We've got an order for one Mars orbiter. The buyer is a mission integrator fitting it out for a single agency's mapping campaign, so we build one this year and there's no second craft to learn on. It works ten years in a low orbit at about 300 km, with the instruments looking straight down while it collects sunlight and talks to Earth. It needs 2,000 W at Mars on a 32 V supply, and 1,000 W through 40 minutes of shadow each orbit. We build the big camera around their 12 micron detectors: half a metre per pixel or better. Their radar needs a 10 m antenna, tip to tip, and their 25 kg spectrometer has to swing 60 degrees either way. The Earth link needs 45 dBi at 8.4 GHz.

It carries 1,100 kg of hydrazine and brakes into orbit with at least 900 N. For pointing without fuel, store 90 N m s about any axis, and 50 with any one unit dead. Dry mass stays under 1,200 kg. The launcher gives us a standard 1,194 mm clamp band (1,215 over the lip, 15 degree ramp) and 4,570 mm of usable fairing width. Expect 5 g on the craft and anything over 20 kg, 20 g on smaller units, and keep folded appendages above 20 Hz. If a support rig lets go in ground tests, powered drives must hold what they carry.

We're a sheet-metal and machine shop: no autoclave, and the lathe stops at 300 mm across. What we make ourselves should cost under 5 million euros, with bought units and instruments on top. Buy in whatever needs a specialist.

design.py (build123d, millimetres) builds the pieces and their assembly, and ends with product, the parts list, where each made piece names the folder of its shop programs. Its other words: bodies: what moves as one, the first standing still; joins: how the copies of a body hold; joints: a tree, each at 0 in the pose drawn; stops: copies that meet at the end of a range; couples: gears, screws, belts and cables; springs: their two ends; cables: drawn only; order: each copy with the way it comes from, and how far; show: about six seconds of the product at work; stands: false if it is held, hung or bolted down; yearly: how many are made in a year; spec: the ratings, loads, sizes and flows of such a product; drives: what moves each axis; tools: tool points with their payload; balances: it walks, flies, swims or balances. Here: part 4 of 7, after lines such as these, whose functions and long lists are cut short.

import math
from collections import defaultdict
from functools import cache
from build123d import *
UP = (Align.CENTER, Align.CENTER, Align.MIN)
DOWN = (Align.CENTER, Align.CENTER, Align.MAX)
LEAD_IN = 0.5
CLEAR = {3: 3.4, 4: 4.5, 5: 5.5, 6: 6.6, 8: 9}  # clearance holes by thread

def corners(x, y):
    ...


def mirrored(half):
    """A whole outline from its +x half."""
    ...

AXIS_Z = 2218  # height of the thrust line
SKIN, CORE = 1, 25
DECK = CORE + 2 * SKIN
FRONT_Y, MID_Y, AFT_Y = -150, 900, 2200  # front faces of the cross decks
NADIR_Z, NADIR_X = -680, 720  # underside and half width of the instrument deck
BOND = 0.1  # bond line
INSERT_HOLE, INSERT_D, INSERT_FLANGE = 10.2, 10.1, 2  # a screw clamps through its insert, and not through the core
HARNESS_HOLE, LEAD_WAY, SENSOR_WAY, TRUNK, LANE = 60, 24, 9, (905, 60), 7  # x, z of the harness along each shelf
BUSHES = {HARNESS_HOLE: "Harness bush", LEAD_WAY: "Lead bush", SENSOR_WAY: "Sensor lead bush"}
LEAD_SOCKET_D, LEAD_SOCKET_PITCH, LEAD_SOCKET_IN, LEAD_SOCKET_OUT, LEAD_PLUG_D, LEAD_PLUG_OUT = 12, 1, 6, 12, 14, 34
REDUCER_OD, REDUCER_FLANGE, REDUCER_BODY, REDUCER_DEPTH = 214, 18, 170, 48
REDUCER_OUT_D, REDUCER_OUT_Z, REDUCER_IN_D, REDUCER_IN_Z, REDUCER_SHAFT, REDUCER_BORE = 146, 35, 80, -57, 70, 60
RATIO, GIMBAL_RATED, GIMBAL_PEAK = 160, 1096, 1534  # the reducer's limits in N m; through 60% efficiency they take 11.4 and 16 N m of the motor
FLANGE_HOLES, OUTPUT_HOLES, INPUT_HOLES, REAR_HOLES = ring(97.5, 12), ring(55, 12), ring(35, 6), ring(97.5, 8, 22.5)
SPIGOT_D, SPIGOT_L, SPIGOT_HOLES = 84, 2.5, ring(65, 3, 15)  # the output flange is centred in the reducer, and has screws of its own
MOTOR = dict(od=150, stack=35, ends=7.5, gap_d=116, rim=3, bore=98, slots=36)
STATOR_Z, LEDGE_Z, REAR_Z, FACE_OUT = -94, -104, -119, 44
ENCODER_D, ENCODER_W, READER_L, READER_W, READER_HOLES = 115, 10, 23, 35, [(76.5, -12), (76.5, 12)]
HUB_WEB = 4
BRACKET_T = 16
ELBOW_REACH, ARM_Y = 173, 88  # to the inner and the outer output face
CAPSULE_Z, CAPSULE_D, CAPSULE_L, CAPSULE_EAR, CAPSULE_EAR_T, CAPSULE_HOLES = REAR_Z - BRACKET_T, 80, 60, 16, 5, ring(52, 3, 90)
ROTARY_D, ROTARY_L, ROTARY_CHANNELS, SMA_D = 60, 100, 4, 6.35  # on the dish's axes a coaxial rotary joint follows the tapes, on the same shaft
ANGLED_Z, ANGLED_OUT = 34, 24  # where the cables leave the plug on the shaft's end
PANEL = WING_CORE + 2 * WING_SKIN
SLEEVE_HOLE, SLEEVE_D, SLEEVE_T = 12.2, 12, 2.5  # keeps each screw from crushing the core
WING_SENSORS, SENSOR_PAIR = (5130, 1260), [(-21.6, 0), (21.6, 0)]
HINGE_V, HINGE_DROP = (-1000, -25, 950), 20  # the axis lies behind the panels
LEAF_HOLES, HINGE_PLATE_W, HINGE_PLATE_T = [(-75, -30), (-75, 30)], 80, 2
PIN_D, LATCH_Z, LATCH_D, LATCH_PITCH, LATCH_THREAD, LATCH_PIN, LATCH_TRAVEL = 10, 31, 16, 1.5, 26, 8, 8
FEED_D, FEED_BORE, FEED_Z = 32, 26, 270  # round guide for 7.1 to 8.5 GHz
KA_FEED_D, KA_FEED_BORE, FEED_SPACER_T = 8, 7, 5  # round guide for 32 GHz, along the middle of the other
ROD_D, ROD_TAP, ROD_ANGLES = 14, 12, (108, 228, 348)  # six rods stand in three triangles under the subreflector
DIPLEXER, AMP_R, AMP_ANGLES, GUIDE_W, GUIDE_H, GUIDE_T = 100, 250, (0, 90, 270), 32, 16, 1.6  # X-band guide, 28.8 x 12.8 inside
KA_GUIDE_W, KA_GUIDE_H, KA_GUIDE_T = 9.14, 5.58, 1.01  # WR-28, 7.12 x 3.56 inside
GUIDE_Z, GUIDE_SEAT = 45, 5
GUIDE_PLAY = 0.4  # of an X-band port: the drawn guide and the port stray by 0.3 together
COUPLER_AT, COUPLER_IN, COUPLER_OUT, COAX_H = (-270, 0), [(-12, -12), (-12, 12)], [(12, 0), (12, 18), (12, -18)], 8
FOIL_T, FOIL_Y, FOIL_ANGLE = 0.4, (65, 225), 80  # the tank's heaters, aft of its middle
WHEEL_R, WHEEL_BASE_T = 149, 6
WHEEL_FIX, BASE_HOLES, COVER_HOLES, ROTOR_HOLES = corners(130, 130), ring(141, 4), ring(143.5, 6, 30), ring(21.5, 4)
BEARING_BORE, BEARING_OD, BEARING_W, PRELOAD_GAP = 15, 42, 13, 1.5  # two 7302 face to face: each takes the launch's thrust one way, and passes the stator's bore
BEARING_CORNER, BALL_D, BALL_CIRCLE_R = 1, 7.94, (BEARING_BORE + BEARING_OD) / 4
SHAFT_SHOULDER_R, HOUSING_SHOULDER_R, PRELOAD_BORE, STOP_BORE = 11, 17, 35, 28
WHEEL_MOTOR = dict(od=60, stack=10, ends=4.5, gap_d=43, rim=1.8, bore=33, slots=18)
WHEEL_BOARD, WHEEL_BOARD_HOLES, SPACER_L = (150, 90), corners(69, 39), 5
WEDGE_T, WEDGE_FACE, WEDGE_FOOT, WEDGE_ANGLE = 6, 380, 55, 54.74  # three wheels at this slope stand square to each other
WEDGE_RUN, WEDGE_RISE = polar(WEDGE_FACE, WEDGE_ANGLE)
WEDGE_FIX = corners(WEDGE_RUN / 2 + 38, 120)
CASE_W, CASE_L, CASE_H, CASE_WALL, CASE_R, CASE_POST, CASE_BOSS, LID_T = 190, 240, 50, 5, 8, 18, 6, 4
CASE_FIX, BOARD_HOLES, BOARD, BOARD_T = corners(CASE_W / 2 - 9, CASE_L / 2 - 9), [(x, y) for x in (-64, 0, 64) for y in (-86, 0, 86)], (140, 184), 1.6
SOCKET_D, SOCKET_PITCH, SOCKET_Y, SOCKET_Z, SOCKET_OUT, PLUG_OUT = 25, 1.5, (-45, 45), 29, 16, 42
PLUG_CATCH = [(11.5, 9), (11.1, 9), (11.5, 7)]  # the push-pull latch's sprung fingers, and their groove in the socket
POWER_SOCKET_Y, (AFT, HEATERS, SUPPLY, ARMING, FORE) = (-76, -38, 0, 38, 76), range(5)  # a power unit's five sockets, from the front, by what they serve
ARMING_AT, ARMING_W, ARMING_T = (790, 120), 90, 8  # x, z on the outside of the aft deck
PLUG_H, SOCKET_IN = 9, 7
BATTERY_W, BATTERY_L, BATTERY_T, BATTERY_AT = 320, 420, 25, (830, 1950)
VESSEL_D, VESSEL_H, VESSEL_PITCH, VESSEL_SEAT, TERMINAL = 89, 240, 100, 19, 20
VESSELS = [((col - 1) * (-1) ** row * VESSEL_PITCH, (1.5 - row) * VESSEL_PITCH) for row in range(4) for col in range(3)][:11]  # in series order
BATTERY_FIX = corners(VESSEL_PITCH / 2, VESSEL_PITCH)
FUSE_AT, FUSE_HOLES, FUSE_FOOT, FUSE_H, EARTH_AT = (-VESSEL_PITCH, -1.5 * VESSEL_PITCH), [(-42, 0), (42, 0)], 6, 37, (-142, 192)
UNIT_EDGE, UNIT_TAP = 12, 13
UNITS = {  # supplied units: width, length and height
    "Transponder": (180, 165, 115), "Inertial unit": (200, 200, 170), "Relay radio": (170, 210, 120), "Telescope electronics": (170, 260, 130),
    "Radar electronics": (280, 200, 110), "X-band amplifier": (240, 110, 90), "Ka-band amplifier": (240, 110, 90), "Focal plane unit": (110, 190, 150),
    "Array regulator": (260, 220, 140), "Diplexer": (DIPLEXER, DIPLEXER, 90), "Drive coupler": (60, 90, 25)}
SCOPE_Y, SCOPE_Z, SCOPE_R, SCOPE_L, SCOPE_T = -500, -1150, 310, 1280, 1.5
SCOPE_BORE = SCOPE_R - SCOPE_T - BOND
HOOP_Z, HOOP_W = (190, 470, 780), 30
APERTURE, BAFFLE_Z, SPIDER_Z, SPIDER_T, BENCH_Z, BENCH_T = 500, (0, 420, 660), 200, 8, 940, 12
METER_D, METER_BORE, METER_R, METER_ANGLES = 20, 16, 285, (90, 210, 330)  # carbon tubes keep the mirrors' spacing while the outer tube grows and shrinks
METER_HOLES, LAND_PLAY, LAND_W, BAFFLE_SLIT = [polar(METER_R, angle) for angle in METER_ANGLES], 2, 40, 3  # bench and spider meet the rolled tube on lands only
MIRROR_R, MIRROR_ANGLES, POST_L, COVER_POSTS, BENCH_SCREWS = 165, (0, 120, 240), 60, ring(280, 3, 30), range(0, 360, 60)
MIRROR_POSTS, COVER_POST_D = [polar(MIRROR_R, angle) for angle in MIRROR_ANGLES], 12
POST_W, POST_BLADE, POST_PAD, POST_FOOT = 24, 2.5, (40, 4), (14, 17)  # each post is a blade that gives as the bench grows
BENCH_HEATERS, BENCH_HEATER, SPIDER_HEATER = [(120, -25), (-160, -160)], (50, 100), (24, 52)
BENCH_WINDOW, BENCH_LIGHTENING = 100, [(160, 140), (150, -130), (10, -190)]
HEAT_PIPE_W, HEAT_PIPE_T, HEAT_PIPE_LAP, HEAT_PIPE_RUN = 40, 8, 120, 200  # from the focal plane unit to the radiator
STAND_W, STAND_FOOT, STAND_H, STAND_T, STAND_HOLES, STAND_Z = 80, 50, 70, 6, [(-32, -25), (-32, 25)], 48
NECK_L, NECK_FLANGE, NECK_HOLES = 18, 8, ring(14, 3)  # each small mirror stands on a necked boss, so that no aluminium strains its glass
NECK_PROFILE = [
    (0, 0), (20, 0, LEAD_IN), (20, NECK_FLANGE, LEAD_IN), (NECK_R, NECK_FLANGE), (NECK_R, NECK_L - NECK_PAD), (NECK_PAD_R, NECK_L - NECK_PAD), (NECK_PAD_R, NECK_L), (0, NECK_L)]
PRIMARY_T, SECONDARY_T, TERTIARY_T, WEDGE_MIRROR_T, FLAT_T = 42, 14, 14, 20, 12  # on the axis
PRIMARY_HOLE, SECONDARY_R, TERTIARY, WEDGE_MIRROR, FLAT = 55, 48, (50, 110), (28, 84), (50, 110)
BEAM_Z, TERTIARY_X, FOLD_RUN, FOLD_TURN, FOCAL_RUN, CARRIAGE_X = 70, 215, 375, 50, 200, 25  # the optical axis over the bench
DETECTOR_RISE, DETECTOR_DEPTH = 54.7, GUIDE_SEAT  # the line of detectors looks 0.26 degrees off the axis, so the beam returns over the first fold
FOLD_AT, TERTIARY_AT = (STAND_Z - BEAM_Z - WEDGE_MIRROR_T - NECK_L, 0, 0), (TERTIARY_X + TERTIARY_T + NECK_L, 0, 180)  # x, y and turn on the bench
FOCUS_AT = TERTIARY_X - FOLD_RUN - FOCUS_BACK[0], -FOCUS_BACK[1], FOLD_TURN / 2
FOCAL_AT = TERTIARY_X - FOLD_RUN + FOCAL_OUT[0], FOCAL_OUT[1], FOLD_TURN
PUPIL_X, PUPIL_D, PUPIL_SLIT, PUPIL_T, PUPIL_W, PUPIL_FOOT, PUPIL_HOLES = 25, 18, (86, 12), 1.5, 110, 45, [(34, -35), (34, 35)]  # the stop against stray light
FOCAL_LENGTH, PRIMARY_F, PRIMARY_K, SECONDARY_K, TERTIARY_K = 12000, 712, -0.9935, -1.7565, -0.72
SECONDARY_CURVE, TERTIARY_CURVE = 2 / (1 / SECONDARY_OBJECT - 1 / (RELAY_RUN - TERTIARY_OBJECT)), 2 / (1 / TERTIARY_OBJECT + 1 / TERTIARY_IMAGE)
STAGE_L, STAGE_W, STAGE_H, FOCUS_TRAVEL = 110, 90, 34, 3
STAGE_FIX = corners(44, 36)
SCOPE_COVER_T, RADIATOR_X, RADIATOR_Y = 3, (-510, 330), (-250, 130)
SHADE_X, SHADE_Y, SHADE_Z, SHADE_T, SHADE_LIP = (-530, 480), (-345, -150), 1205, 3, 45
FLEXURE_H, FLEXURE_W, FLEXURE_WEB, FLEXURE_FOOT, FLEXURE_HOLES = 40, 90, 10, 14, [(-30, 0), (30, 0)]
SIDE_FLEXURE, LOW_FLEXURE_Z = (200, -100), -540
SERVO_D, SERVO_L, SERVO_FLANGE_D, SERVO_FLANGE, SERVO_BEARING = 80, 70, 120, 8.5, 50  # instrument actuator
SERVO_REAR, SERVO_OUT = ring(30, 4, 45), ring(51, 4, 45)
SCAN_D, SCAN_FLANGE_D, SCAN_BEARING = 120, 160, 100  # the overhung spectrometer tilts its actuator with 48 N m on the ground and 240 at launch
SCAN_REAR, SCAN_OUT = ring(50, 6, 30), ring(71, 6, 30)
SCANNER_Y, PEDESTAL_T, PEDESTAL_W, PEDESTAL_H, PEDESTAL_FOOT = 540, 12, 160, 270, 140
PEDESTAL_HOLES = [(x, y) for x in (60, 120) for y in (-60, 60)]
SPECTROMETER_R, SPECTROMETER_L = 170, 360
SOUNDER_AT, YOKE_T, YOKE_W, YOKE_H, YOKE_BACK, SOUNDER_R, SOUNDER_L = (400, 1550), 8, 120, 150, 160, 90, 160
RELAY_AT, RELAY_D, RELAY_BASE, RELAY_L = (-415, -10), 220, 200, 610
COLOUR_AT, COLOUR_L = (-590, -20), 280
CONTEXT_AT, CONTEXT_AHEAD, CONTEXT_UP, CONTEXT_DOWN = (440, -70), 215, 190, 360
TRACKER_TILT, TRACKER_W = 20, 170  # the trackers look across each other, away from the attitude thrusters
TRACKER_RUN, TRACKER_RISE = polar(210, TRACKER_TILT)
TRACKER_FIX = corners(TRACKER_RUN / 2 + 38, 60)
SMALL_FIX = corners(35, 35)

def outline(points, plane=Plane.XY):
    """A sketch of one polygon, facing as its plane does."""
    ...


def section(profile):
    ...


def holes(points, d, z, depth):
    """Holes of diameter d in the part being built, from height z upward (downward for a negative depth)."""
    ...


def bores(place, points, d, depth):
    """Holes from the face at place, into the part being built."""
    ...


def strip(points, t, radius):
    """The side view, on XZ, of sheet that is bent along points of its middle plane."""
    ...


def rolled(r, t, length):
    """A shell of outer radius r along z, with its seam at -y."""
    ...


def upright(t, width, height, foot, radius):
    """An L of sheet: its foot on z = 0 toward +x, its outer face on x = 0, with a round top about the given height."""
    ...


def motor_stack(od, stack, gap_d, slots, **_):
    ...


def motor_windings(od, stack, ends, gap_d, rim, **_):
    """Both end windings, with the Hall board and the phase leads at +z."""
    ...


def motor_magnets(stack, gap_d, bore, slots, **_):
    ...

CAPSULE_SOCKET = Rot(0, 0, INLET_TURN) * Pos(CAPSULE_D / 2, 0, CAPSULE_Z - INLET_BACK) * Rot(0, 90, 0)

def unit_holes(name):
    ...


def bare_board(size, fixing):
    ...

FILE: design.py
@cache
def make_wheel_board():
    return bare_board(WHEEL_BOARD, WHEEL_BOARD_HOLES)


WEDGE_SEAT = Pos(0, 0, WEDGE_T / 2 + WEDGE_RISE / 2) * Rot(0, WEDGE_ANGLE, 0) * Pos(-6, 0, WEDGE_T / 2)


def slope(run, rise, width):
    """A slope of bent sheet between two feet, with its high end at -x."""
    x, z = run / 2, WEDGE_T / 2
    with BuildPart() as sheet:
        extrude(strip([(-x - WEDGE_FOOT, z), (-x, z), (-x, rise + z), (x, z), (x + WEDGE_FOOT, z)], WEDGE_T, 1.5 * WEDGE_T), width / 2, both=True)
    return sheet.part


@cache
def make_wheel_bracket():
    x, z = WEDGE_RUN / 2, WEDGE_T / 2
    with BuildPart() as bracket:
        add(slope(WEDGE_RUN, WEDGE_RISE, 2 * WHEEL_R))
        bores(WEDGE_SEAT, [(0, 0)], 200, WEDGE_T)
        bores(WEDGE_SEAT, WHEEL_FIX, 5, WEDGE_T)
        bores(Pos(-x - z, 0, WEDGE_RISE / 2 - 10) * Rot(0, -90, 0), [(0, 0)], 180, WEDGE_T)
        holes(WEDGE_FIX, 5, 0, WEDGE_T)
    return bracket.part


@cache
def make_wheel_stator():
    return motor_stack(**WHEEL_MOTOR)


@cache
def make_wheel_windings():
    return motor_windings(**WHEEL_MOTOR)


@cache
def make_wheel_magnets():
    return motor_magnets(**WHEEL_MOTOR)


@cache
def make_bearing_inner_ring():
    land = BALL_CIRCLE_R - 0.3 * BALL_D
    with BuildPart() as inner:
        revolve(section([(BEARING_BORE / 2, 0, BEARING_CORNER), (land, 0), (land, BEARING_W), (BEARING_BORE / 2, BEARING_W, BEARING_CORNER)]), Axis.Z)
        with Locations((0, 0, BEARING_W / 2)):
            Torus(BALL_CIRCLE_R, BALL_D / 2)
    return inner.part


@cache
def make_bearing_outer_ring():
    """Its back, with the high shoulder that takes the thrust, is at z = 0."""
    back, front = BALL_CIRCLE_R + 0.2 * BALL_D, BALL_CIRCLE_R + 0.47 * BALL_D
    with BuildPart() as outer:
        revolve(section([
            (back, 0), (BEARING_OD / 2, 0, BEARING_CORNER), (BEARING_OD / 2, BEARING_W, BEARING_CORNER), (front, BEARING_W), (front, BEARING_W / 2), (back, BEARING_W / 2)]), Axis.Z)
        with Locations((0, 0, BEARING_W / 2)):
            Torus(BALL_CIRCLE_R, BALL_D / 2 + 0.05, mode=Mode.SUBTRACT)
    return outer.part


@cache
def make_preload_washer():
    with BuildPart() as washer:
        Cylinder(BEARING_OD / 2 - 0.25, PRELOAD_GAP, align=UP)
        Hole(PRELOAD_BORE / 2)
    return washer.part


@cache
def make_board_spacer():
    with BuildPart() as spacer:
        Cylinder(3, SPACER_L, align=UP)
        Hole(1.6)
    return spacer.part


# ================================================================ Electronics and batteries

CASE_SOCKETS = {name: [Pos(CASE_W / 2, y, SOCKET_Z) * Rot(0, 90, 0) for y in row] for name, row in (("Electronics case", SOCKET_Y), ("Power case", POWER_SOCKET_Y))}


def board_case(name):
    with BuildPart() as case:
        with BuildSketch():
            RectangleRounded(CASE_W, CASE_L, CASE_R)
        extrude(amount=CASE_H)
        with BuildSketch(Plane.XY.offset(CASE_WALL)) as room:
            Rectangle(CASE_W - 2 * CASE_WALL, CASE_L - 2 * CASE_WALL)
            with Locations(*corners(CASE_W / 2, CASE_L / 2)):  # posts for the screws of lid and shelf
                Rectangle(2 * CASE_POST + 6, 2 * CASE_POST + 6, mode=Mode.SUBTRACT)
            fillet(room.vertices(), 7)
        extrude(amount=CASE_H, mode=Mode.SUBTRACT)
        with Locations(*((x, y, CASE_WALL) for x, y in BOARD_HOLES)):
            Cylinder(3.5, CASE_BOSS, align=UP)
        holes(BOARD_HOLES, 3, CASE_WALL + CASE_BOSS, -8)
        holes(CASE_FIX, 4, CASE_H, -11)
        holes(CASE_FIX, 5, 0, UNIT_TAP)
        for socket in CASE_SOCKETS[name]:
            bores(socket, [(0, 0)], SOCKET_D, CASE_WALL)
    return case.part


@cache
def make_electronics_case():
    return board_case("Electronics case")


@cache
def make_power_case():
    return board_case("Power case")


@cache
def make_case_lid():
    with BuildPart() as lid:
        with BuildSketch():
            RectangleRounded(CASE_W, CASE_L, CASE_R)
        extrude(amount=LID_T)
        holes([*CASE_FIX, (0, 0)], CLEAR[4], 0, LID_T)  # the middle one lets the air out
    return lid.part


@cache
def make_power_board():
    return bare_board(BOARD, BOARD_HOLES)


@cache
def make_firing_board():
    return bare_board(BOARD, BOARD_HOLES)


@cache
def make_drive_board():
    return bare_board(BOARD, BOARD_HOLES)


@cache
def make_computer_board():
    return bare_board(BOARD, BOARD_HOLES)


@cache
def make_recorder_board():
    return bare_board(BOARD, BOARD_HOLES)


@cache
def make_socket():
    with BuildPart() as socket:
        revolve(section([(0, -SOCKET_IN), (SOCKET_D / 2, -SOCKET_IN, 1), (SOCKET_D / 2, 0), (16, 0), (16, 4), (11.5, 4), *PLUG_CATCH[::-1], (11.5, SOCKET_OUT, LEAD_IN), (0, SOCKET_OUT)]), Axis.Z)
        with Locations((11.5, 0, SOCKET_OUT)):  # keyway
            Box(3, 2, 10, align=DOWN, mode=Mode.SUBTRACT)
    return socket.part


@cache
def make_plug():
    with BuildPart() as plug:
        revolve(section([(11.5, 5), (15.5, 5, 1), (15.5, 24, 1), (11.5, 24), (9, PLUG_OUT), (0, PLUG_OUT), (0, SOCKET_OUT), (11.5, SOCKET_OUT), *PLUG_CATCH]), Axis.Z)
    return plug.part


def angled_plug():
    with BuildPart() as plug:
        revolve(section([(11.5, 5), (15.5, 5, 1), (15.5, 24, 1), (11.5, 24), (11.5, ANGLED_Z + 10, LEAD_IN), (0, ANGLED_Z + 10), (0, SOCKET_OUT), (11.5, SOCKET_OUT), *PLUG_CATCH]), Axis.Z)
        with Locations(Pos(0, 0, ANGLED_Z) * Rot(0, 90, 0)):
            Cylinder(9, ANGLED_OUT, align=UP)
    return plug.part


@cache
def make_angled_plug():
    return angled_plug()


@cache
def make_angled_coaxial_plug():
    return angled_plug()


@cache
def make_arming_plug():
    with BuildPart() as plug:
        revolve(section([(11.5, 5), (15.5, 5, 1), (15.5, 24, 1), (9, 24), (9, 34), (14, 36), (14, PLUG_OUT, 1), (0, PLUG_OUT), (0, SOCKET_OUT), (11.5, SOCKET_OUT)]), Axis.Z)
    return plug.part


@cache
def make_arming_plate():
    with BuildPart() as plate:
        with BuildSketch():
            RectangleRounded(ARMING_W, ARMING_W, 10)
        extrude(amount=ARMING_T)
        holes(SMALL_FIX, 5, 0, ARMING_T)
        holes([(0, 0)], SOCKET_D, 0, ARMING_T)
    return plate.part


@cache
def make_lead_socket():
    with BuildPart() as socket:
        revolve(section([
            (0, -LEAD_SOCKET_IN), (LEAD_SOCKET_D / 2, -LEAD_SOCKET_IN, LEAD_IN), (LEAD_SOCKET_D / 2, 0), (8, 0), (8, 2), (5, 2), (5, LEAD_SOCKET_OUT, LEAD_IN),
            (0, LEAD_SOCKET_OUT)]), Axis.Z)
        with Locations((5, 0, LEAD_SOCKET_OUT)):  # keyway
            Box(2, 1.5, 7, align=DOWN, mode=Mode.SUBTRACT)
    return socket.part


@cache
def make_lead_plug():
    with BuildPart() as plug:
        revolve(section([
            (5, 3), (LEAD_PLUG_D / 2, 3, LEAD_IN), (LEAD_PLUG_D / 2, 22, LEAD_IN), (5.5, 22), (4, LEAD_PLUG_OUT), (0, LEAD_PLUG_OUT), (0, LEAD_SOCKET_OUT),
            (5, LEAD_SOCKET_OUT)]), Axis.Z)
    return plug.part


@cache
def make_battery_plate():
    with BuildPart() as plate:
        with BuildSketch():
            RectangleRounded(BATTERY_W, BATTERY_L, 30)
        extrude(amount=BATTERY_T)
        holes(VESSELS, VESSEL_D + 2 * BOND, BATTERY_T, -VESSEL_SEAT)
        holes(BATTERY_FIX, 5, 0, UNIT_TAP)
        holes([EARTH_AT, *((FUSE_AT[0] + x, FUSE_AT[1] + y) for x, y in FUSE_HOLES)], 5, BATTERY_T, -UNIT_TAP)
    return plate.part


@cache
def make_battery_fuse():
    with BuildPart() as holder:
        Box(100, 30, FUSE_FOOT, align=UP)
        Box(66, 30, FUSE_H - 12, align=UP)
        with Locations((-TERMINAL, 0, 0), (TERMINAL, 0, 0)):
            Cylinder(4, FUSE_H, align=UP)
        holes(FUSE_HOLES, CLEAR[5], 0, FUSE_FOOT)
    return holder.part


@cache
def make_battery_cell():
    with BuildPart() as cell:
        Cylinder(VESSEL_D / 2, VESSEL_H, align=UP)
        fillet(cell.edges().group_by(Axis.Z)[-1], 40)
        with Locations((-TERMINAL, 0, VESSEL_H - 10), (TERMINAL, 0, VESSEL_H - 10)):
            Cylinder(4, 22, align=UP)
    return cell.part


def unit(name, port=None, coax=()):
    """A supplied box: a base with tapped holes, a case with ribs, and its sockets on top; port is the width, height and level of an opening at -x."""
    w, l, h = UNITS[name]
    with BuildPart() as box:
        Box(w, l, 14, align=UP)
        Box(w, l - 8, h, align=UP)
        fillet(box.edges().filter_by(Axis.Z), 3)
        with Locations((0, 0, h)):
            with GridLocations(w / 6, 0, 4, 1):
                Box(w / 14, l - 30, 3, align=DOWN, mode=Mode.SUBTRACT)
        with Locations((w / 2 - 18, 0, h)):
            Cylinder(11, 8, align=UP)
        for x, y in coax:
            with Locations((x, y, h)):
                Cylinder(4, COAX_H, align=UP)
        holes(unit_holes(name), 5, 0, UNIT_TAP)
        if port:
            with Locations((-w / 2, 0, port[2])):
                Box(2 * GUIDE_SEAT, *port[:2], mode=Mode.SUBTRACT)
    return box.part


GUIDE_PORT, KA_GUIDE_PORT = ((h + play, w + play, GUIDE_Z) for w, h, play in ((GUIDE_W, GUIDE_H, GUIDE_PLAY), (KA_GUIDE_W, KA_GUIDE_H, BOND)))
AMP_INPUT = 18 - UNITS["X-band amplifier"][0] / 2, 0
COIL_SOCKETS = {side: Pos(-DIPLEXER / 2, side * 10 - 20, 74) * Rot(0, -90, 0) for side in (1, -1)}


@cache
def make_transponder():
    return unit("Transponder")


@cache
def make_inertial_unit():
    return unit("Inertial unit")


@cache
def make_relay_radio():
    return unit("Relay radio")


@cache
def make_telescope_electronics():
    return unit("Telescope electronics")


@cache
def make_radar_electronics():
    return unit("Radar electronics")


@cache
def make_array_regulator():
    return unit("Array regulator")


@cache
def make_x_band_amplifier():
    return unit("X-band amplifier", GUIDE_PORT, [AMP_INPUT])


@cache
def make_ka_band_amplifier():
    return unit("Ka-band amplifier", KA_GUIDE_PORT, [AMP_INPUT])


@cache
def make_focal_plane_unit():
    return unit("Focal plane unit", (152, 24, BEAM_Z + DETECTOR_RISE))


@cache
def make_diplexer():
    with BuildPart() as diplexer:
        Box(*UNITS["Diplexer"], align=UP)
        with Locations(*COIL_SOCKETS.values()):
            Cylinder(6, COAX_H, align=UP)
        holes([(0, 0)], FEED_D + 2 * BOND, UNITS["Diplexer"][2], -15)
        holes(unit_holes("Diplexer"), 5, 0, UNIT_TAP)
        holes([(0, 0)], KA_FEED_D + BOND, UNITS["Diplexer"][2], -15 - GUIDE_SEAT)
        for angle, port in zip(AMP_ANGLES, (KA_GUIDE_PORT, GUIDE_PORT, GUIDE_PORT)):
            with Locations(Rot(0, 0, angle) * Pos(DIPLEXER / 2, 0, GUIDE_Z)):
                Box(2 * GUIDE_SEAT, *port[:2], mode=Mode.SUBTRACT)
    return diplexer.part


@cache
def make_drive_coupler():
    with BuildPart() as coupler:
        Box(*UNITS["Drive coupler"], align=UP)
        with Locations(*((x, y, UNITS["Drive coupler"][2]) for x, y in COUPLER_IN + COUPLER_OUT)):
            Cylinder(4, COAX_H, align=UP)
        holes(unit_holes("Drive coupler"), 5, 0, UNIT_TAP)
    return coupler.part


# ================================================================ Instruments


BENCH_FIX = [Rot(0, 0, angle) * Pos(SCOPE_R, 0, BENCH_T / 2) * Rot(0, 90, 0) for angle in BENCH_SCREWS]
COVER_POST_L = SCOPE_L - BENCH_Z - BENCH_T


@cache
def make_telescope_tube():
    with BuildPart() as tube:
        add(rolled(SCOPE_R, SCOPE_T, SCOPE_L))
        for at in BENCH_FIX:
            bores(Pos(0, 0, BENCH_Z) * at, [(0, 0)], CLEAR[5], 2 * SCOPE_T)
    return tube.part


@cache
def make_cover_post():
    with BuildPart() as bar:
        Cylinder(COVER_POST_D / 2, COVER_POST_L, align=UP)
        holes([(0, 0)], 5, 0, ROD_TAP)
        holes([(0, 0)], 5, COVER_POST_L, -ROD_TAP)
    return bar.part


@cache
def make_telescope_hoop():
    return rolled(SCOPE_R + BOND + SCOPE_T, SCOPE_T, HOOP_W)


@cache
def make_baffle_ring():
    with BuildPart() as baffle:
        Cylinder(SCOPE_BORE, SCOPE_T, align=UP)
        Hole(APERTURE / 2 + 12)
        Box(SCOPE_R, BAFFLE_SLIT, SCOPE_T, align=(Align.MIN, Align.CENTER, Align.MIN), mode=Mode.SUBTRACT)  # it springs into the tube
        holes(METER_HOLES, METER_D + 4, 0, SCOPE_T)
    return baffle.part


@cache
def make_telescope_spider():
    with BuildPart() as spider:
        with BuildSketch():
            Circle(SCOPE_BORE - LAND_PLAY)
            Circle(APERTURE / 2 + 25, mode=Mode.SUBTRACT)
            Circle(60)
            with PolarLocations(METER_R / 2, 3, METER_ANGLES[0]):
                Rectangle(METER_R, 10)
            with Locations(*METER_HOLES):  # these lands slide in the tube
                Circle(SCOPE_BORE - METER_R)
        extrude(amount=SPIDER_T)
        holes(METER_HOLES, METER_D + BOND, 0, SPIDER_T)
        holes(NECK_HOLES, CLEAR[4], 0, SPIDER_T)
    return spider.part


@cache
def make_metering_tube():
    with BuildPart() as tube:
        Cylinder(METER_D / 2, BENCH_Z + BENCH_T - SPIDER_Z, align=UP)
        Hole(METER_BORE / 2)
    return tube.part


def on_bench(x, y, turn):
    return Pos(x, y, BENCH_T) * Rot(0, 0, turn)


@cache
def make_telescope_bench():
    with BuildPart() as bench:
        with BuildSketch():
            Circle(SCOPE_BORE - LAND_PLAY)
            with PolarLocations(SCOPE_BORE, len(BENCH_SCREWS)):
                Rectangle(LAND_W, LAND_W)
            Circle(SCOPE_BORE, mode=Mode.INTERSECT)
        extrude(amount=BENCH_T)
        holes(METER_HOLES, METER_D + BOND, 0, BENCH_T)
        holes([(0, 0), *BENCH_LIGHTENING], BENCH_WINDOW, 0, BENCH_T)
        bores(on_bench(PUPIL_X, 0, 0), PUPIL_HOLES, 5, BENCH_T)
        holes(COVER_POSTS, CLEAR[5], 0, BENCH_T)
        for at in BENCH_FIX:
            bores(at, [(0, 0)], 5, UNIT_TAP + SCOPE_T)
        holes(MIRROR_POSTS, CLEAR[6], 0, BENCH_T)
        for place in (FOLD_AT, TERTIARY_AT):
            bores(on_bench(*place), STAND_HOLES, 5, BENCH_T)
        bores(on_bench(*FOCUS_AT), STAGE_FIX, CLEAR[5], BENCH_T)
        bores(on_bench(*FOCAL_AT), unit_holes("Focal plane unit"), CLEAR[5], BENCH_T)
    return bench.part


@cache
def make_mirror_post():
    """Along y from the mirror's back to the bench; x is radial."""
    (pad, pad_t), (foot, foot_t) = POST_PAD, POST_FOOT
    with BuildPart() as post:
        with BuildSketch() as profile:
            add(outline(mirrored([
                (pad / 2, 0), (pad / 2, pad_t), (POST_BLADE / 2, pad_t), (POST_BLADE / 2, POST_L - foot_t), (foot / 2, POST_L - foot_t), (foot / 2, POST_L)])))
            fillet([v for v in profile.vertices() if abs(v.X) < POST_BLADE], 4.5)
        extrude(amount=POST_W / 2, both=True)
        bores(Pos(0, POST_L, 0) * Rot(-90, 0, 0), [(0, 0)], 6, 14)
    return post.part


@cache
def make_bench_heater():
    with BuildPart() as heater:
        Box(*BENCH_HEATER, FOIL_T, align=UP)
    return heater.part


@cache
def make_spider_heater():
    with BuildPart() as heater:
        Cylinder(SPIDER_HEATER[1], FOIL_T, align=DOWN)
        Hole(SPIDER_HEATER[0])
    return heater.part


@cache
def make_heat_pipe():
    """It rises along the side of the focal plane unit, at x = 0, and runs on under the cover, at z = 0."""
    t, low = HEAT_PIPE_T, UNITS["Focal plane unit"][2] - HEAT_PIPE_LAP - COVER_POST_L
    with BuildPart() as pipe:
        extrude(strip([(t / 2, low), (t / 2, -t / 2), (HEAT_PIPE_RUN, -t / 2)], t, 3 * t), HEAT_PIPE_W / 2, both=True)
    return pipe.part


STAND_OUTLINE = [(0, 0), (0, STAND_H), (-STAND_T, STAND_H), (-STAND_T, STAND_T), (-STAND_FOOT, STAND_T), (-STAND_FOOT, 0)]
STAND_SEAT = Pos(0, 0, STAND_Z) * Rot(0, 90, 0)


@cache
def make_mirror_stand():
    with BuildPart() as stand:
        extrude(outline(STAND_OUTLINE, Plane.XZ), STAND_W / 2, both=True)
        holes(STAND_HOLES, CLEAR[5], 0, STAND_T)
        bores(STAND_SEAT, NECK_HOLES, CLEAR[4], STAND_T)
    return stand.part


@cache
def make_mirror_boss():
    with BuildPart() as boss:
        revolve(section(NECK_PROFILE), Axis.Z)
        holes(NECK_HOLES, 4, 0, NECK_FLANGE)
    return boss.part


@cache
def make_pupil_stop():
    """The beam goes out through its slit, just past the first image, and comes back through its hole, at the primary's image."""
    with BuildPart() as stop:
        extrude(strip([(PUPIL_FOOT, PUPIL_T / 2), (0, PUPIL_T / 2), (0, BEAM_Z + 2 * PUPIL_D)], PUPIL_T, 1.5 * PUPIL_T), PUPIL_W / 2, both=True)
        with BuildSketch(Plane.YZ):
            with Locations((0, BEAM_Z)):
                Circle(PUPIL_D / 2)
            with Locations((0, STAND_Z)):
                SlotOverall(*PUPIL_SLIT)
        extrude(amount=PUPIL_T, both=True, mode=Mode.SUBTRACT)
        holes(PUPIL_HOLES, CLEAR[5], 0, PUPIL_T)
    return stop.part


def conic(curve, k, inner, outer, z):
    """A conic of that vertex radius and constant, with its vertex at height z, between two distances from its axis."""
    root = lambda r: math.sqrt(1 - (1 + k) * (r / curve) ** 2)
    sag, slope = lambda r: r * r / curve / (1 + root(r)), lambda r: r / curve / root(r)
    meet = (sag(inner) - sag(outer) + outer * slope(outer) - inner * slope(inner)) / (slope(outer) - slope(inner))
    weight = math.sqrt((1 + root(inner) * root(outer) + (1 + k) * inner * outer / curve**2) / 2)
    return Edge.make_bezier((inner, z + sag(inner)), (meet, z + sag(inner) + (meet - inner) * slope(inner)), (outer, z + sag(outer)), weights=[1, weight, 1])


def curved_mirror(figure):
    """Its back on z = 0, and its face turned from that curve."""
    with BuildPart() as mirror_:
        with BuildSketch(Plane.XZ):
            with BuildLine():
                add(figure)
                Polyline(figure @ 1, ((figure @ 1).X, 0), ((figure @ 0).X, 0), figure @ 0)
            make_face()
        revolve(axis=Axis.Z)
    return mirror_.part


@cache
def make_primary_mirror():
    return curved_mirror(conic(2 * PRIMARY_F, PRIMARY_K, PRIMARY_HOLE, APERTURE / 2, PRIMARY_T))


@cache
def make_secondary_mirror():
    return curved_mirror(conic(-SECONDARY_CURVE, SECONDARY_K, 0, SECONDARY_R, SECONDARY_T))


@cache
def make_tertiary_mirror():
    """The patch below the optical axis, z, that the beam meets."""
    with BuildPart() as mirror_:
        add(curved_mirror(conic(TERTIARY_CURVE, TERTIARY_K, 0, TERTIARY[1], TERTIARY_T)))
        with Locations((BEAM_Z - STAND_Z, 0, 0)):
            Box(*TERTIARY, 3 * TERTIARY_T, align=UP, mode=Mode.INTERSECT)
    return mirror_.part


@cache
def make_first_fold_mirror():
    x = WEDGE_MIRROR[0] / 2
    with BuildPart() as prism:
        extrude(outline([(-x, 0), (x, 0), (x, WEDGE_MIRROR_T - x), (-x, WEDGE_MIRROR_T + x)], Plane.XZ), WEDGE_MIRROR[1] / 2, both=True)
    return prism.part


@cache
def make_second_fold_mirror():
    with BuildPart() as flat:
        Box(*FLAT, FLAT_T, align=UP)
    return flat.part


@cache
def make_focus_stage():
    with BuildPart() as stage:
        Box(STAGE_L, STAGE_W, STAGE_H - 12, align=UP)
        with Locations((0, 0, 14)):
            Box(STAGE_L - 20, 50, STAGE_H, align=UP, mode=Mode.SUBTRACT)
        with Locations(Pos(-STAGE_L / 2, 0, 15) * Rot(0, -90, 0)):
            Cylinder(14, 30, align=UP)
        holes(STAGE_FIX, 5, 0, UNIT_TAP)
    return stage.part


@cache
def make_focus_carriage():
    with BuildPart() as carriage:
        with Locations((0, 0, 14.05)):
            Box(STAGE_L - 20 - 2 * FOCUS_TRAVEL, 49.9, 10, align=UP)
        with Locations((0, 0, STAGE_H)):
            Box(STAGE_L - 20 - 2 * FOCUS_TRAVEL, STAND_W, 11, align=DOWN)
        holes([(x + CARRIAGE_X, y) for x, y in STAND_HOLES], 5, STAGE_H, -8)
    return carriage.part


SCOPE_LEAD = (0, 240)

@cache
def make_telescope_cover():
    """It closes the tube, and its ears radiate the detectors' heat."""
    with BuildPart() as cover:
        with BuildSketch():
            Circle(SCOPE_R + 6)
            with Locations((sum(RADIATOR_X) / 2, sum(RADIATOR_Y) / 2)):
                RectangleRounded(RADIATOR_X[1] - RADIATOR_X[0], RADIATOR_Y[1] - RADIATOR_Y[0], 20)
        extrude(amount=SCOPE_COVER_T)
        holes([SCOPE_LEAD], LEAD_WAY, 0, SCOPE_COVER_T)
        holes(COVER_POSTS, CLEAR[5], 0, SCOPE_COVER_T)
    return cover.part


@cache
def make_telescope_shade():
    side = Plane((sum(SHADE_X) / 2, 0, 0), (0, 1, 0), (1, 0, 0))
    profile = strip([(SHADE_Y[1], 0), (SHADE_Y[0], 0), (SHADE_Y[0], -SHADE_LIP)], SHADE_T, 1.5 * SHADE_T)
    with BuildPart() as shade:
        extrude(side.location * Plane.XZ.location.inverse() * profile, (SHADE_X[1] - SHADE_X[0]) / 2, both=True)
        holes([(0, 0)], 2 * (SCOPE_R + BOND), -SHADE_T, 2 * SHADE_T)
    return shade.part


def flexure(offset):
    """A blade from the front deck (y = 0) to a saddle on the telescope, whose axis lies offset to the side."""
    centre = (-offset, SCOPE_Y - FRONT_Y)
    with BuildPart() as mount:
        with BuildSketch() as profile:
            with Locations(centre):
                Circle(SCOPE_R + BOND + 8)
            Rectangle(FLEXURE_W - 20, -centre[1], align=(Align.CENTER, Align.MAX), mode=Mode.INTERSECT)
            Rectangle(FLEXURE_WEB, -centre[1], align=(Align.CENTER, Align.MAX))
            Rectangle(FLEXURE_W, FLEXURE_FOOT, align=(Align.CENTER, Align.MAX))
            with Locations(centre):
                Circle(SCOPE_R + BOND, mode=Mode.SUBTRACT)
            fillet([v for v in profile.vertices() if abs(abs(v.X) - FLEXURE_WEB / 2) < 0.01 and v.Y < -1], 9)
        extrude(amount=FLEXURE_H / 2, both=True)
        bores(Rot(-90, 0, 0), FLEXURE_HOLES, 5, FLEXURE_FOOT)
    return mount.part


@cache
def make_side_flexure():
    return flexure(SIDE_FLEXURE[0])


@cache
def make_lower_flexure():
    return flexure(0)


@cache
def make_scan_pedestal():
    with BuildPart() as pedestal:
        add(upright(PEDESTAL_T, PEDESTAL_W, PEDESTAL_H, PEDESTAL_FOOT, 1.5 * PEDESTAL_T))
        bores(Pos(PEDESTAL_T, 0, PEDESTAL_H) * Rot(0, 90, 0), SCAN_REAR, CLEAR[5], PEDESTAL_T)
        bores(Pos(PEDESTAL_T, 0, PEDESTAL_H) * Rot(0, 90, 0), [(0, 0)], LEAD_WAY, PEDESTAL_T)
        holes(PEDESTAL_HOLES, 5, 0, PEDESTAL_T)
    return pedestal.part


@cache
def make_sounder_yoke():
    with BuildPart() as yoke:
        add(upright(YOKE_T, YOKE_W, YOKE_H, YOKE_BACK + YOKE_W / 2, 1.5 * YOKE_T))
        bores(Pos(YOKE_T, 0, YOKE_H) * Rot(0, 90, 0), SERVO_REAR, CLEAR[5], YOKE_T)
        bores(Pos(YOKE_T, 0, YOKE_H) * Rot(0, 90, 0), [(0, 0)], LEAD_WAY, YOKE_T)
        holes([(YOKE_BACK + x, y) for x, y in SERVO_OUT], 5, 0, YOKE_T)
        holes([(YOKE_BACK, 0)], LEAD_WAY, 0, YOKE_T)
    return yoke.part


def actuator_case(d, bearing, fixing):
    with BuildPart() as case:
        Cylinder(d / 2, SERVO_L, align=UP)
        chamfer(case.edges().filter_by(GeomType.CIRCLE), 1)
        holes(fixing, 5, 0, UNIT_TAP)
        holes([(0, 0)], bearing, SERVO_L, -20)
        Hole(10)
    return case.part


def actuator_output(d, bearing, fixing):
    with BuildPart() as output:
        with Locations((0, 0, SERVO_L + 0.5)):
            Cylinder(d / 2, SERVO_FLANGE - 0.5, align=UP)
            Cylinder(bearing / 2 - 0.05, 20.4, align=DOWN)
        holes(fixing, CLEAR[5], SERVO_L, SERVO_FLANGE)
        Hole(10)
    return output.part


@cache
def make_instrument_actuator_case():
    return actuator_case(SERVO_D, SERVO_BEARING, SERVO_REAR)


@cache
def make_instrument_actuator_output():
    return actuator_output(SERVO_FLANGE_D, SERVO_BEARING, SERVO_OUT)


@cache
def make_scan_actuator_case():
    return actuator_case(SCAN_D, SCAN_BEARING, SCAN_REAR)


@cache
def make_scan_actuator_output():
    return actuator_output(SCAN_FLANGE_D, SCAN_BEARING, SCAN_OUT)


@cache
def make_spectrometer():
    """z runs along the scan axis from the drive's flange; it looks along +x."""
    with BuildPart() as optics:
        Cylinder(SPECTROMETER_R, SPECTROMETER_L, align=UP)
        with Locations((SPECTROMETER_R - 50, 0, 0)):
            Box(100, 2 * SPECTROMETER_R, SPECTROMETER_L, align=(Align.MIN, Align.CENTER, Align.MIN), mode=Mode.SUBTRACT)
        with Locations(Pos(SPECTROMETER_R - 50, 0, SPECTROMETER_L / 2) * Rot(0, 90, 0)):
            Cone(70, 85, 120, align=UP)
            Cone(50, 82, 120, align=UP, mode=Mode.SUBTRACT)
        holes(SCAN_OUT, 5, 0, UNIT_TAP)
        holes([(0, 0)], 20, 0, 10)
    return optics.part


@cache
def make_climate_sounder():
    with BuildPart() as optics:
        Cylinder(SOUNDER_R, SOUNDER_L, align=UP)
        fillet(optics.edges().group_by(Axis.Z)[-1], 10)
        with Locations(*(Pos(SOUNDER_R - 25, 0, z) * Rot(0, 90, 0) for z in (0.3 * SOUNDER_L, 0.7 * SOUNDER_L))):
            Cylinder(26, 40, align=UP)
            Cone(18, 23, 40, align=UP, mode=Mode.SUBTRACT)
        holes(SERVO_OUT, 5, 0, UNIT_TAP)
        holes([(0, 0)], 20, 0, 10)
    return optics.part


@cache
def make_relay_antenna_base():
    with BuildPart() as base:
        revolve(section([(0, 0), (RELAY_D / 2 + 6, 0), (RELAY_D / 2 + 6, 14), (RELAY_D / 2, 14), (RELAY_D / 2, RELAY_BASE), (0, RELAY_BASE)]), Axis.Z)
        holes(SMALL_FIX, 5, 0, UNIT_TAP)
    return base.part


@cache
def make_relay_antenna():
    with BuildPart() as radome:
        revolve(section([(RELAY_D / 2 - 3, RELAY_BASE), (RELAY_D / 2, RELAY_BASE), (RELAY_D / 2, RELAY_L, 8), (0, RELAY_L), (0, RELAY_L - 3), (RELAY_D / 2 - 3, RELAY_L - 3, 7)]), Axis.Z)
    return radome.part


def camera(base, body_d, body_l, mouth_d, length):
    """A square base, a barrel and a flared shade."""
    with BuildPart() as head:
        Box(base, base, 20, align=UP)
        fillet(head.edges().filter_by(Axis.Z), 8)
        revolve(section([(0, 20), (body_d / 2, 20), (body_d / 2, body_l, 4), (0.36 * body_d, body_l), (mouth_d / 2, length), (mouth_d / 2 - 2, length), (0.3 * body_d, body_l + 6), (0, body_l + 6)]), Axis.Z)
        holes(SMALL_FIX, 5, 0, UNIT_TAP)
    return head.part


@cache
def make_colour_camera():
    return camera(110, 110, 210, 90, COLOUR_L)


@cache
def make_star_tracker():
    return camera(170, 160, 130, 190, 320)


TRACKER_SEAT = Pos(0, 0, WEDGE_T / 2 + TRACKER_RISE / 2) * Rot(0, TRACKER_TILT, 0) * Pos(6, 0, WEDGE_T / 2)


@cache
def make_tracker_bracket():
    with BuildPart() as bracket:
        add(slope(TRACKER_RUN, TRACKER_RISE, TRACKER_W))
        bores(TRACKER_SEAT, [(0, 0)], LEAD_WAY, WEDGE_T)
        bores(TRACKER_SEAT, SMALL_FIX, CLEAR[5], WEDGE_T)
        holes(TRACKER_FIX, 5, 0, WEDGE_T)
    return bracket.part


@cache
def make_navigation_camera():
    return camera(110, 90, 220, 110, 380)


@cache
def make_context_camera():
    """Its foot lies under the instrument deck; the telescope stands ahead of the deck's edge and looks along +z."""
    with BuildPart() as camera_:
        with Locations((0, -CONTEXT_AHEAD / 2 + 25, 0)):
            Box(110, CONTEXT_AHEAD + 50, 20, align=UP)
        with Locations((0, -CONTEXT_AHEAD, -CONTEXT_UP)):
            Box(150, 150, CONTEXT_UP + 20, align=UP)
        for inside, mode in ((0, Mode.ADD), (6, Mode.SUBTRACT)):
            for z, side in ((20 + inside, 165), (CONTEXT_DOWN, 215)):
                with BuildSketch(Plane((0, -CONTEXT_AHEAD, z))):
                    RectangleRounded(side - inside, side - 30 - inside, 12)
            loft(mode=mode)
        holes(SMALL_FIX, 5, 0, UNIT_TAP)
    return camera_.part


# ================================================================ Screws

HEADS = {("ISO4762", 3): (5.5, 3), ("ISO4762", 4): (7, 4), ("ISO4762", 5): (8.5, 5), ("ISO4762", 6): (10, 6), ("ISO4762", 8): (13, 8),
         ("ISO7380", 4): (7.6, 2.2), ("ISO7380", 5): (9.5, 2.75), ("ISO7380", 6): (10.5, 3.3)}


@cache
def make_screw(standard, d, length):
    shank = [(0, -length), (d / 2, -length, 0.1 * d)]
    if standard == "ISO10642":
        head, top = [(d / 2, -0.62 * d), (1.12 * d, 0), (0, 0)], 0
    else:
        across, top = HEADS[standard, d]
        crown = [(across / 2, top, 0.1 * d)] if standard == "ISO4762" else [(across / 2, 0.15 * top), (0.42 * across, 0.55 * top), (0.24 * across, top)]
        head = [(d / 2, 0), (across / 2, 0), *crown, (0, top)]
    with BuildPart() as screw:
        revolve(section(shank + head), Axis.Z)
        with BuildSketch(Plane.XY.offset(top)):
            RegularPolygon((0.4 if standard == "ISO4762" else 0.3) * d, 6, major_radius=False)
        extrude(amount=-0.4 * d, mode=Mode.SUBTRACT)
    return screw.part


def hexagon_nut(d, across, height):
    with BuildPart() as nut:
        with BuildSketch():
            RegularPolygon(across / 2, 6, major_radius=False)
            Circle(d / 2, mode=Mode.SUBTRACT)
        extrude(amount=height)
    return nut.part


@cache
def make_nut():
    return hexagon_nut(5, 8, 4.7)


@cache
def make_latch_nut():
    return hexagon_nut(LATCH_D, 24, 8)


# ================================================================ Where each copy stands, what holds it and when it goes in

X, Y, Z, TURNED = Vector(1, 0, 0), Vector(0, 1, 0), Vector(0, 0, 1), Rot(180, 0, 0)
SIDES = {1: "right", -1: "left"}
places, bodies = defaultdict(list), defaultdict(list, bus=[])
joins, joints, couples, drives, stops, springs, cables, struts, stays, outlets = [], [], [], [], [], [], [], {}, {}, {}


def point(at, *p):
    return (at * Pos(*p)).position


def heading(at, way):
    return point(at, *way) - at.position


def world(p):
    return [round(c, 2) for c in (p.X, p.Y, p.Z + AXIS_Z)]


def listed(way):
    return [round(c, 5) for c in way.normalized()]


def place(name, at, body):
    places[name].append(Pos(0, 0, AXIS_Z) * at)
    bodies[body].append(f"{name}-{len(places[name])}")
    return bodies[body][-1]


def joint(name, on, moves, at, span=None, kind="hinge", **more):
    joints.append({"name": name, "type": kind, "on": on, "moves": moves, "at": world(at.position), "axis": listed(heading(at, Z)), **({"range": span} if span else {}), **more})


class Group:
    """What is put together aside, step by step. A way is in the frame of the copy that comes along it."""

    def __init__(self, name, body="bus"):
        self.name, self.body, self.steps = name, body, []

    def step(self, copies, way, travel):
        first = not any("put" in step for step in self.steps)
        self.steps.append({"put": copies} if first else {"put": copies, "from": listed(way), "travel": travel})

    def put(self, name, at, way=Z, travel=60, body=None, **joined):
        copy = place(name, at, body or self.body)
        self.step([copy], heading(at, way), travel)
        joins.extend([copy, other, how] for how, others in joined.items() for other in others)
        return copy

    def unit(self, parts, way=Z, travel=60):
        """The parts of one bought unit, as (name, place, body)."""
        copies = [place(*part) for part in parts]
        self.step(copies, heading(parts[0][1], way), travel)
        return copies

    def screws(self, name, at, points, body=None, travel=45):
        copies = [place(name, at * Pos(x, y), body or self.body) for x, y in points]
        self.step(copies, heading(at, Z), travel)
        return copies

    def then(self, move):
        """The last step's way goes on outward by this move."""
        step = self.steps[-1]
        step["path"] = [[round(c, 3) for c in leg] for leg in (Vector(step.pop("from")) * step.pop("travel"), move)]

    def take(self, group, way=Z, travel=100):
        self.steps.append({"group": group.name, "steps": group.steps})
        self.step(["@" + group.name], way, travel)


class Panel(Group):
    """Two skins bonded to a core, from z = 0 up, and what is then fixed to them."""

    def __init__(self, name, piece, at, points, body="bus", skin=SKIN, core=CORE, slotted=False):
        super().__init__(name, body)
        self.at, self.outline, self.holes, self.slotted = at, points, [], slotted
        self.core = self.put(piece + " core", at * Pos(0, 0, skin))
        self.skins = [self.put(piece + " skin", at * Pos(0, 0, z), way, glue=[self.core]) for z, way in ((0, -Z), (skin + core, Z))]

    def skin(self, way):
        return self.skins[heading(self.at, Z).dot(way) > 0]

    def drill(self, at, points, d):
        for x, y in points:
            spot = point(self.at.inverse() * at, x, y, 0)
            self.holes.append((round(spot.X, 3), round(spot.Y, 3), d))
            if d in BUSHES and self.body == "bus":  # bonded in before anything stands on the panel
                self.put(BUSHES[d], self.at * Pos(spot.X, spot.Y), glue=[self.core])
                self.steps.insert(3, self.steps.pop())

    def pot(self, name, at, points, d):
        """Inserts or sleeves, bonded in from the face at that place before anything stands on the panel."""
        self.drill(at, points, d)
        joins.extend([copy, self.core, "glue"] for copy in self.screws(name, at, points))
        self.steps.insert(3, self.steps.pop())

    def bolt(self, at, points, group=None, screw="Button screw M5x35"):
        """Screws from the far face, through inserts, into the tapped base of what stands on this one."""
        far, spots = at * Pos(0, 0, -DECK) * TURNED, [(x, -y) for x, y in points]
        self.pot("Deck insert", far, spots, INSERT_HOLE)
        (group or self).screws(screw, far * Pos(0, 0, INSERT_FLANGE), spots)

    def clamp(self, hinge, group=None):
        """A plate and its screws on the cells' side of a wing panel, through sleeves, into a hinge leaf or a damper's foot."""
        face, group = hinge * Pos(0, 0, HINGE_DROP + PANEL), group or self
        self.pot("Panel sleeve", face, LEAF_HOLES, SLEEVE_HOLE)
        group.put("Hinge plate", face, body=self.body)
        group.screws("Button screw M5x55", face * Pos(0, 0, HINGE_PLATE_T), LEAF_HOLES, self.body)

    def sense(self, at):
        """A pair of sun sensors, with the hole for their lead between them."""
        for x, y in SENSOR_PAIR:
            self.put("Sun sensor", at * Pos(x, y), glue=[self.skin(heading(at, Z))])
        self.drill(at, [(0, 0)], SENSOR_WAY)

    def carry(self, name, at, points, lead=False):
        copy = self.put(name, at)
        self.bolt(at, points)
        self.drill(at, [(0, 0)] * lead, LEAD_WAY)
        return copy


SCREWS = {  # each goes in with locking adhesive on its thread
    **{f"Cap screw M{d}x{length}": ("ISO4762", d, length) for d, length in (
        (3, 6), (3, 12), (3, 14), (4, 8), (4, 10), (4, 12), (4, 16), (5, 12), (5, 16), (5, 20), (6, 16), (6, 20), (8, 25), (8, 30), (8, 35))},
    **{f"Button screw M{d}x{length}": ("ISO7380", d, length) for d, length in ((4, 6), (5, 8), (5, 10), (5, 35), (5, 40), (5, 55), (6, 60))},
    **{f"Countersunk screw M4x{length}": ("ISO10642", 4, length) for length in (12, 16)}}


def ahead(y, x=0, z=0):
    """On a face across the craft that looks forward."""
    return Pos(x, y, z) * Rot(90, 0, 0)


def astern(y, x=0, z=0):
    return Pos(x, y, z) * Rot(-90, 0, 0)


def below(x, y):
    return Pos(x, y, NADIR_Z) * Rot(0, 180, 0)


def outboard(side):
    return Rot(0, 0, 90 - 90 * side)


def either_way(at, side, t):
    """A flat piece that is turned over for the left side."""
    return at if side > 0 else at * Pos(0, 0, t) * Rot(0, 180, 0)


def cleat(corner, along, up, floor, wall):
    at = Plane(corner, along, along.cross(up)).location
    craft.put("Cleat", at, (1, 1, 0), 30, glue=[floor.skin(up), wall.skin(along)])


def brace(group, name, a, b, normal, way=None, **more):
    """A tube from a to b, between two faces that are square to normal."""
    along = (b - a).normalized()
    at = Plane(a, along * along.dot(normal) - normal, along).location
    struts[name] = at, (b - a).length, along.get_angle(normal)
    return group.put(name, at, way or heading(at.inverse(), -normal), **more)


def connector(group, at, socket="Socket", plug="Plug", out=PLUG_OUT):
    fixed = group.put(socket, at, travel=20)
    group.put(plug, at, travel=20, snap=[fixed])  # the plug's own push-pull latch
    return at * Pos(0, 0, out)


def actuator(name, at, angle, fixed, moving, span):
    """A motor and a strain wave reducer in one housing; the output stands at angle."""
    unit, gear, shaft = Group(name + " actuator", fixed), Group(name + " reducer", name + " rotor"), Group(name + " output", moving)
    turned, stator_at = at * Rot(0, 0, angle), at * Pos(0, 0, STATOR_Z + MOTOR["stack"]) * TURNED
    housing = unit.put("Actuator housing", at)
    stator, _ = unit.unit([("Gimbal stator", stator_at, fixed), ("Gimbal windings", stator_at, fixed)], -Z, 90)
    joins.append([stator, housing, "glue"])
    _, output, wave = gear.unit([("Reducer housing", at, fixed), ("Reducer output", turned, moving), ("Reducer input", at, gear.body)])
    hub = gear.put("Rotor hub", at, -Z)
    gear.screws("Cap screw M4x8", at * Pos(0, 0, REDUCER_IN_Z - HUB_WEB) * TURNED, INPUT_HOLES)
    magnets = gear.put("Gimbal magnets", at * Pos(0, 0, STATOR_Z), -Z, glue=[hub])
    unit.take(gear, heading(at, Z))
    unit.screws("Cap screw M8x30", at * Pos(0, 0, REDUCER_FLANGE), FLANGE_HOLES)
    tube = shaft.put("Sensor tube", turned)
    shaft.put("Output flange", turned, press=[tube])
    unit.take(shaft, heading(at, Z), 180)
    unit.screws("Countersunk screw M4x16", turned * Pos(0, 0, FACE_OUT), SPIGOT_HOLES, moving)
    unit.put("Encoder ring", turned * Pos(0, 0, LEDGE_Z), -Z, body=moving, glue=[tube])
    unit.put("Encoder reader", at * Pos(0, 0, LEDGE_Z), -Z)
    unit.screws("Cap screw M3x14", at * Pos(0, 0, LEDGE_Z - ENCODER_W) * TURNED, READER_HOLES)
    unit.put("Actuator heater", at * Pos(0, 0, LEDGE_Z) * Rot(0, 0, 40), -Z, glue=[housing])
    joint(name, fixed, moving, at, span)
    joint(gear.body, fixed, gear.body, at)
    couples.append({"follows": gear.body, "drive": name, "ratio": -RATIO, "between": [wave, output], "unit": True})
    drives.append({"joint": name, "by": [stator, magnets], "rated": GIMBAL_RATED, "peak": GIMBAL_PEAK, "speed": 1, "brake": False})
    return unit


def elbow_on(seat, roll):
    """Where a gimbal's axes cross."""
    return seat * Pos(0, 0, FACE_OUT + ELBOW_REACH - REAR_Z) * Rot(0, 0, roll) * Plane((0, 0, 0), Z, -Y).location


def twist_capsule(group, name, at, angle, fixed, moving):
    """Its shaft goes through the actuator from behind, until the dogs stand in the sensor tube's slot; then each half gets its plug."""
    kind, plug = ("Dish", "Angled coaxial plug") if name.startswith("dish") else ("Wing", "Angled plug")
    past = CAPSULE_L + ROTARY_L + 20
    turned = at * Rot(0, 0, math.remainder(angle, 180))  # the slot takes the dogs either way round
    case, shaft = group.unit([(kind + " capsule case", at, fixed), (kind + " capsule shaft", turned, moving)], -Z, FACE_OUT + SOCKET_OUT - CAPSULE_Z + 10)
    group.screws("Cap screw M5x16", at * Pos(0, 0, CAPSULE_Z - CAPSULE_EAR_T) * TURNED, [(x, -y) for x, y in CAPSULE_HOLES], fixed, past)
    group.put("Plug", at * CAPSULE_SOCKET, travel=20, body=fixed, snap=[case])
    group.then(heading(at, -Z) * past)
    group.put(plug, turned * Pos(0, 0, FACE_OUT), travel=20, body=moving, snap=[shaft])
    outlets[name] = turned * Pos(ANGLED_OUT, 0, FACE_OUT + ANGLED_Z)


def gimbal(name, seat, roll, swing, spans):
    """Two actuators on an elbow, put on their seat. It gives the frames of both actuators, the elbow and the root arm."""
    pair, inner, elbow_body = Group(name + " gimbal"), seat * Pos(0, 0, -REAR_Z), name + " elbow"
    elbow = elbow_on(seat, roll)
    outer, arm = elbow * Pos(0, ARM_Y - FACE_OUT, 0) * Rot(-90, 0, 0), elbow * Rot(0, swing, 0)
    pair.take(actuator(name + " inner", inner, roll, "bus", elbow_body, spans[0]))
    pair.put("Elbow", elbow, X, body=elbow_body)
    pair.screws("Cap screw M8x35", inner * Rot(0, 0, roll) * Pos(0, 0, FACE_OUT + BRACKET_T), OUTPUT_HOLES, elbow_body)
    pair.take(actuator(name + " outer", outer, swing, elbow_body, name, spans[1]), heading(outer, Z))
    pair.screws("Cap screw M8x25", outer * Pos(0, 0, REAR_Z - BRACKET_T) * TURNED, REAR_HOLES, elbow_body)
    pair.put("Root arm", arm, Y, body=name)
    pair.screws("Cap screw M8x35", outer * Rot(0, 0, swing) * Pos(0, 0, FACE_OUT + BRACKET_T), OUTPUT_HOLES, name)
    twist_capsule(pair, name + " outer", outer, swing, elbow_body, name)
    craft.take(pair, heading(seat, Z))
    craft.screws("Cap screw M8x25", seat * Pos(0, 0, -BRACKET_T) * TURNED, REAR_HOLES)
    twist_capsule(craft, name + " inner", inner, roll, "bus", elbow_body)
    return inner, outer, elbow, arm
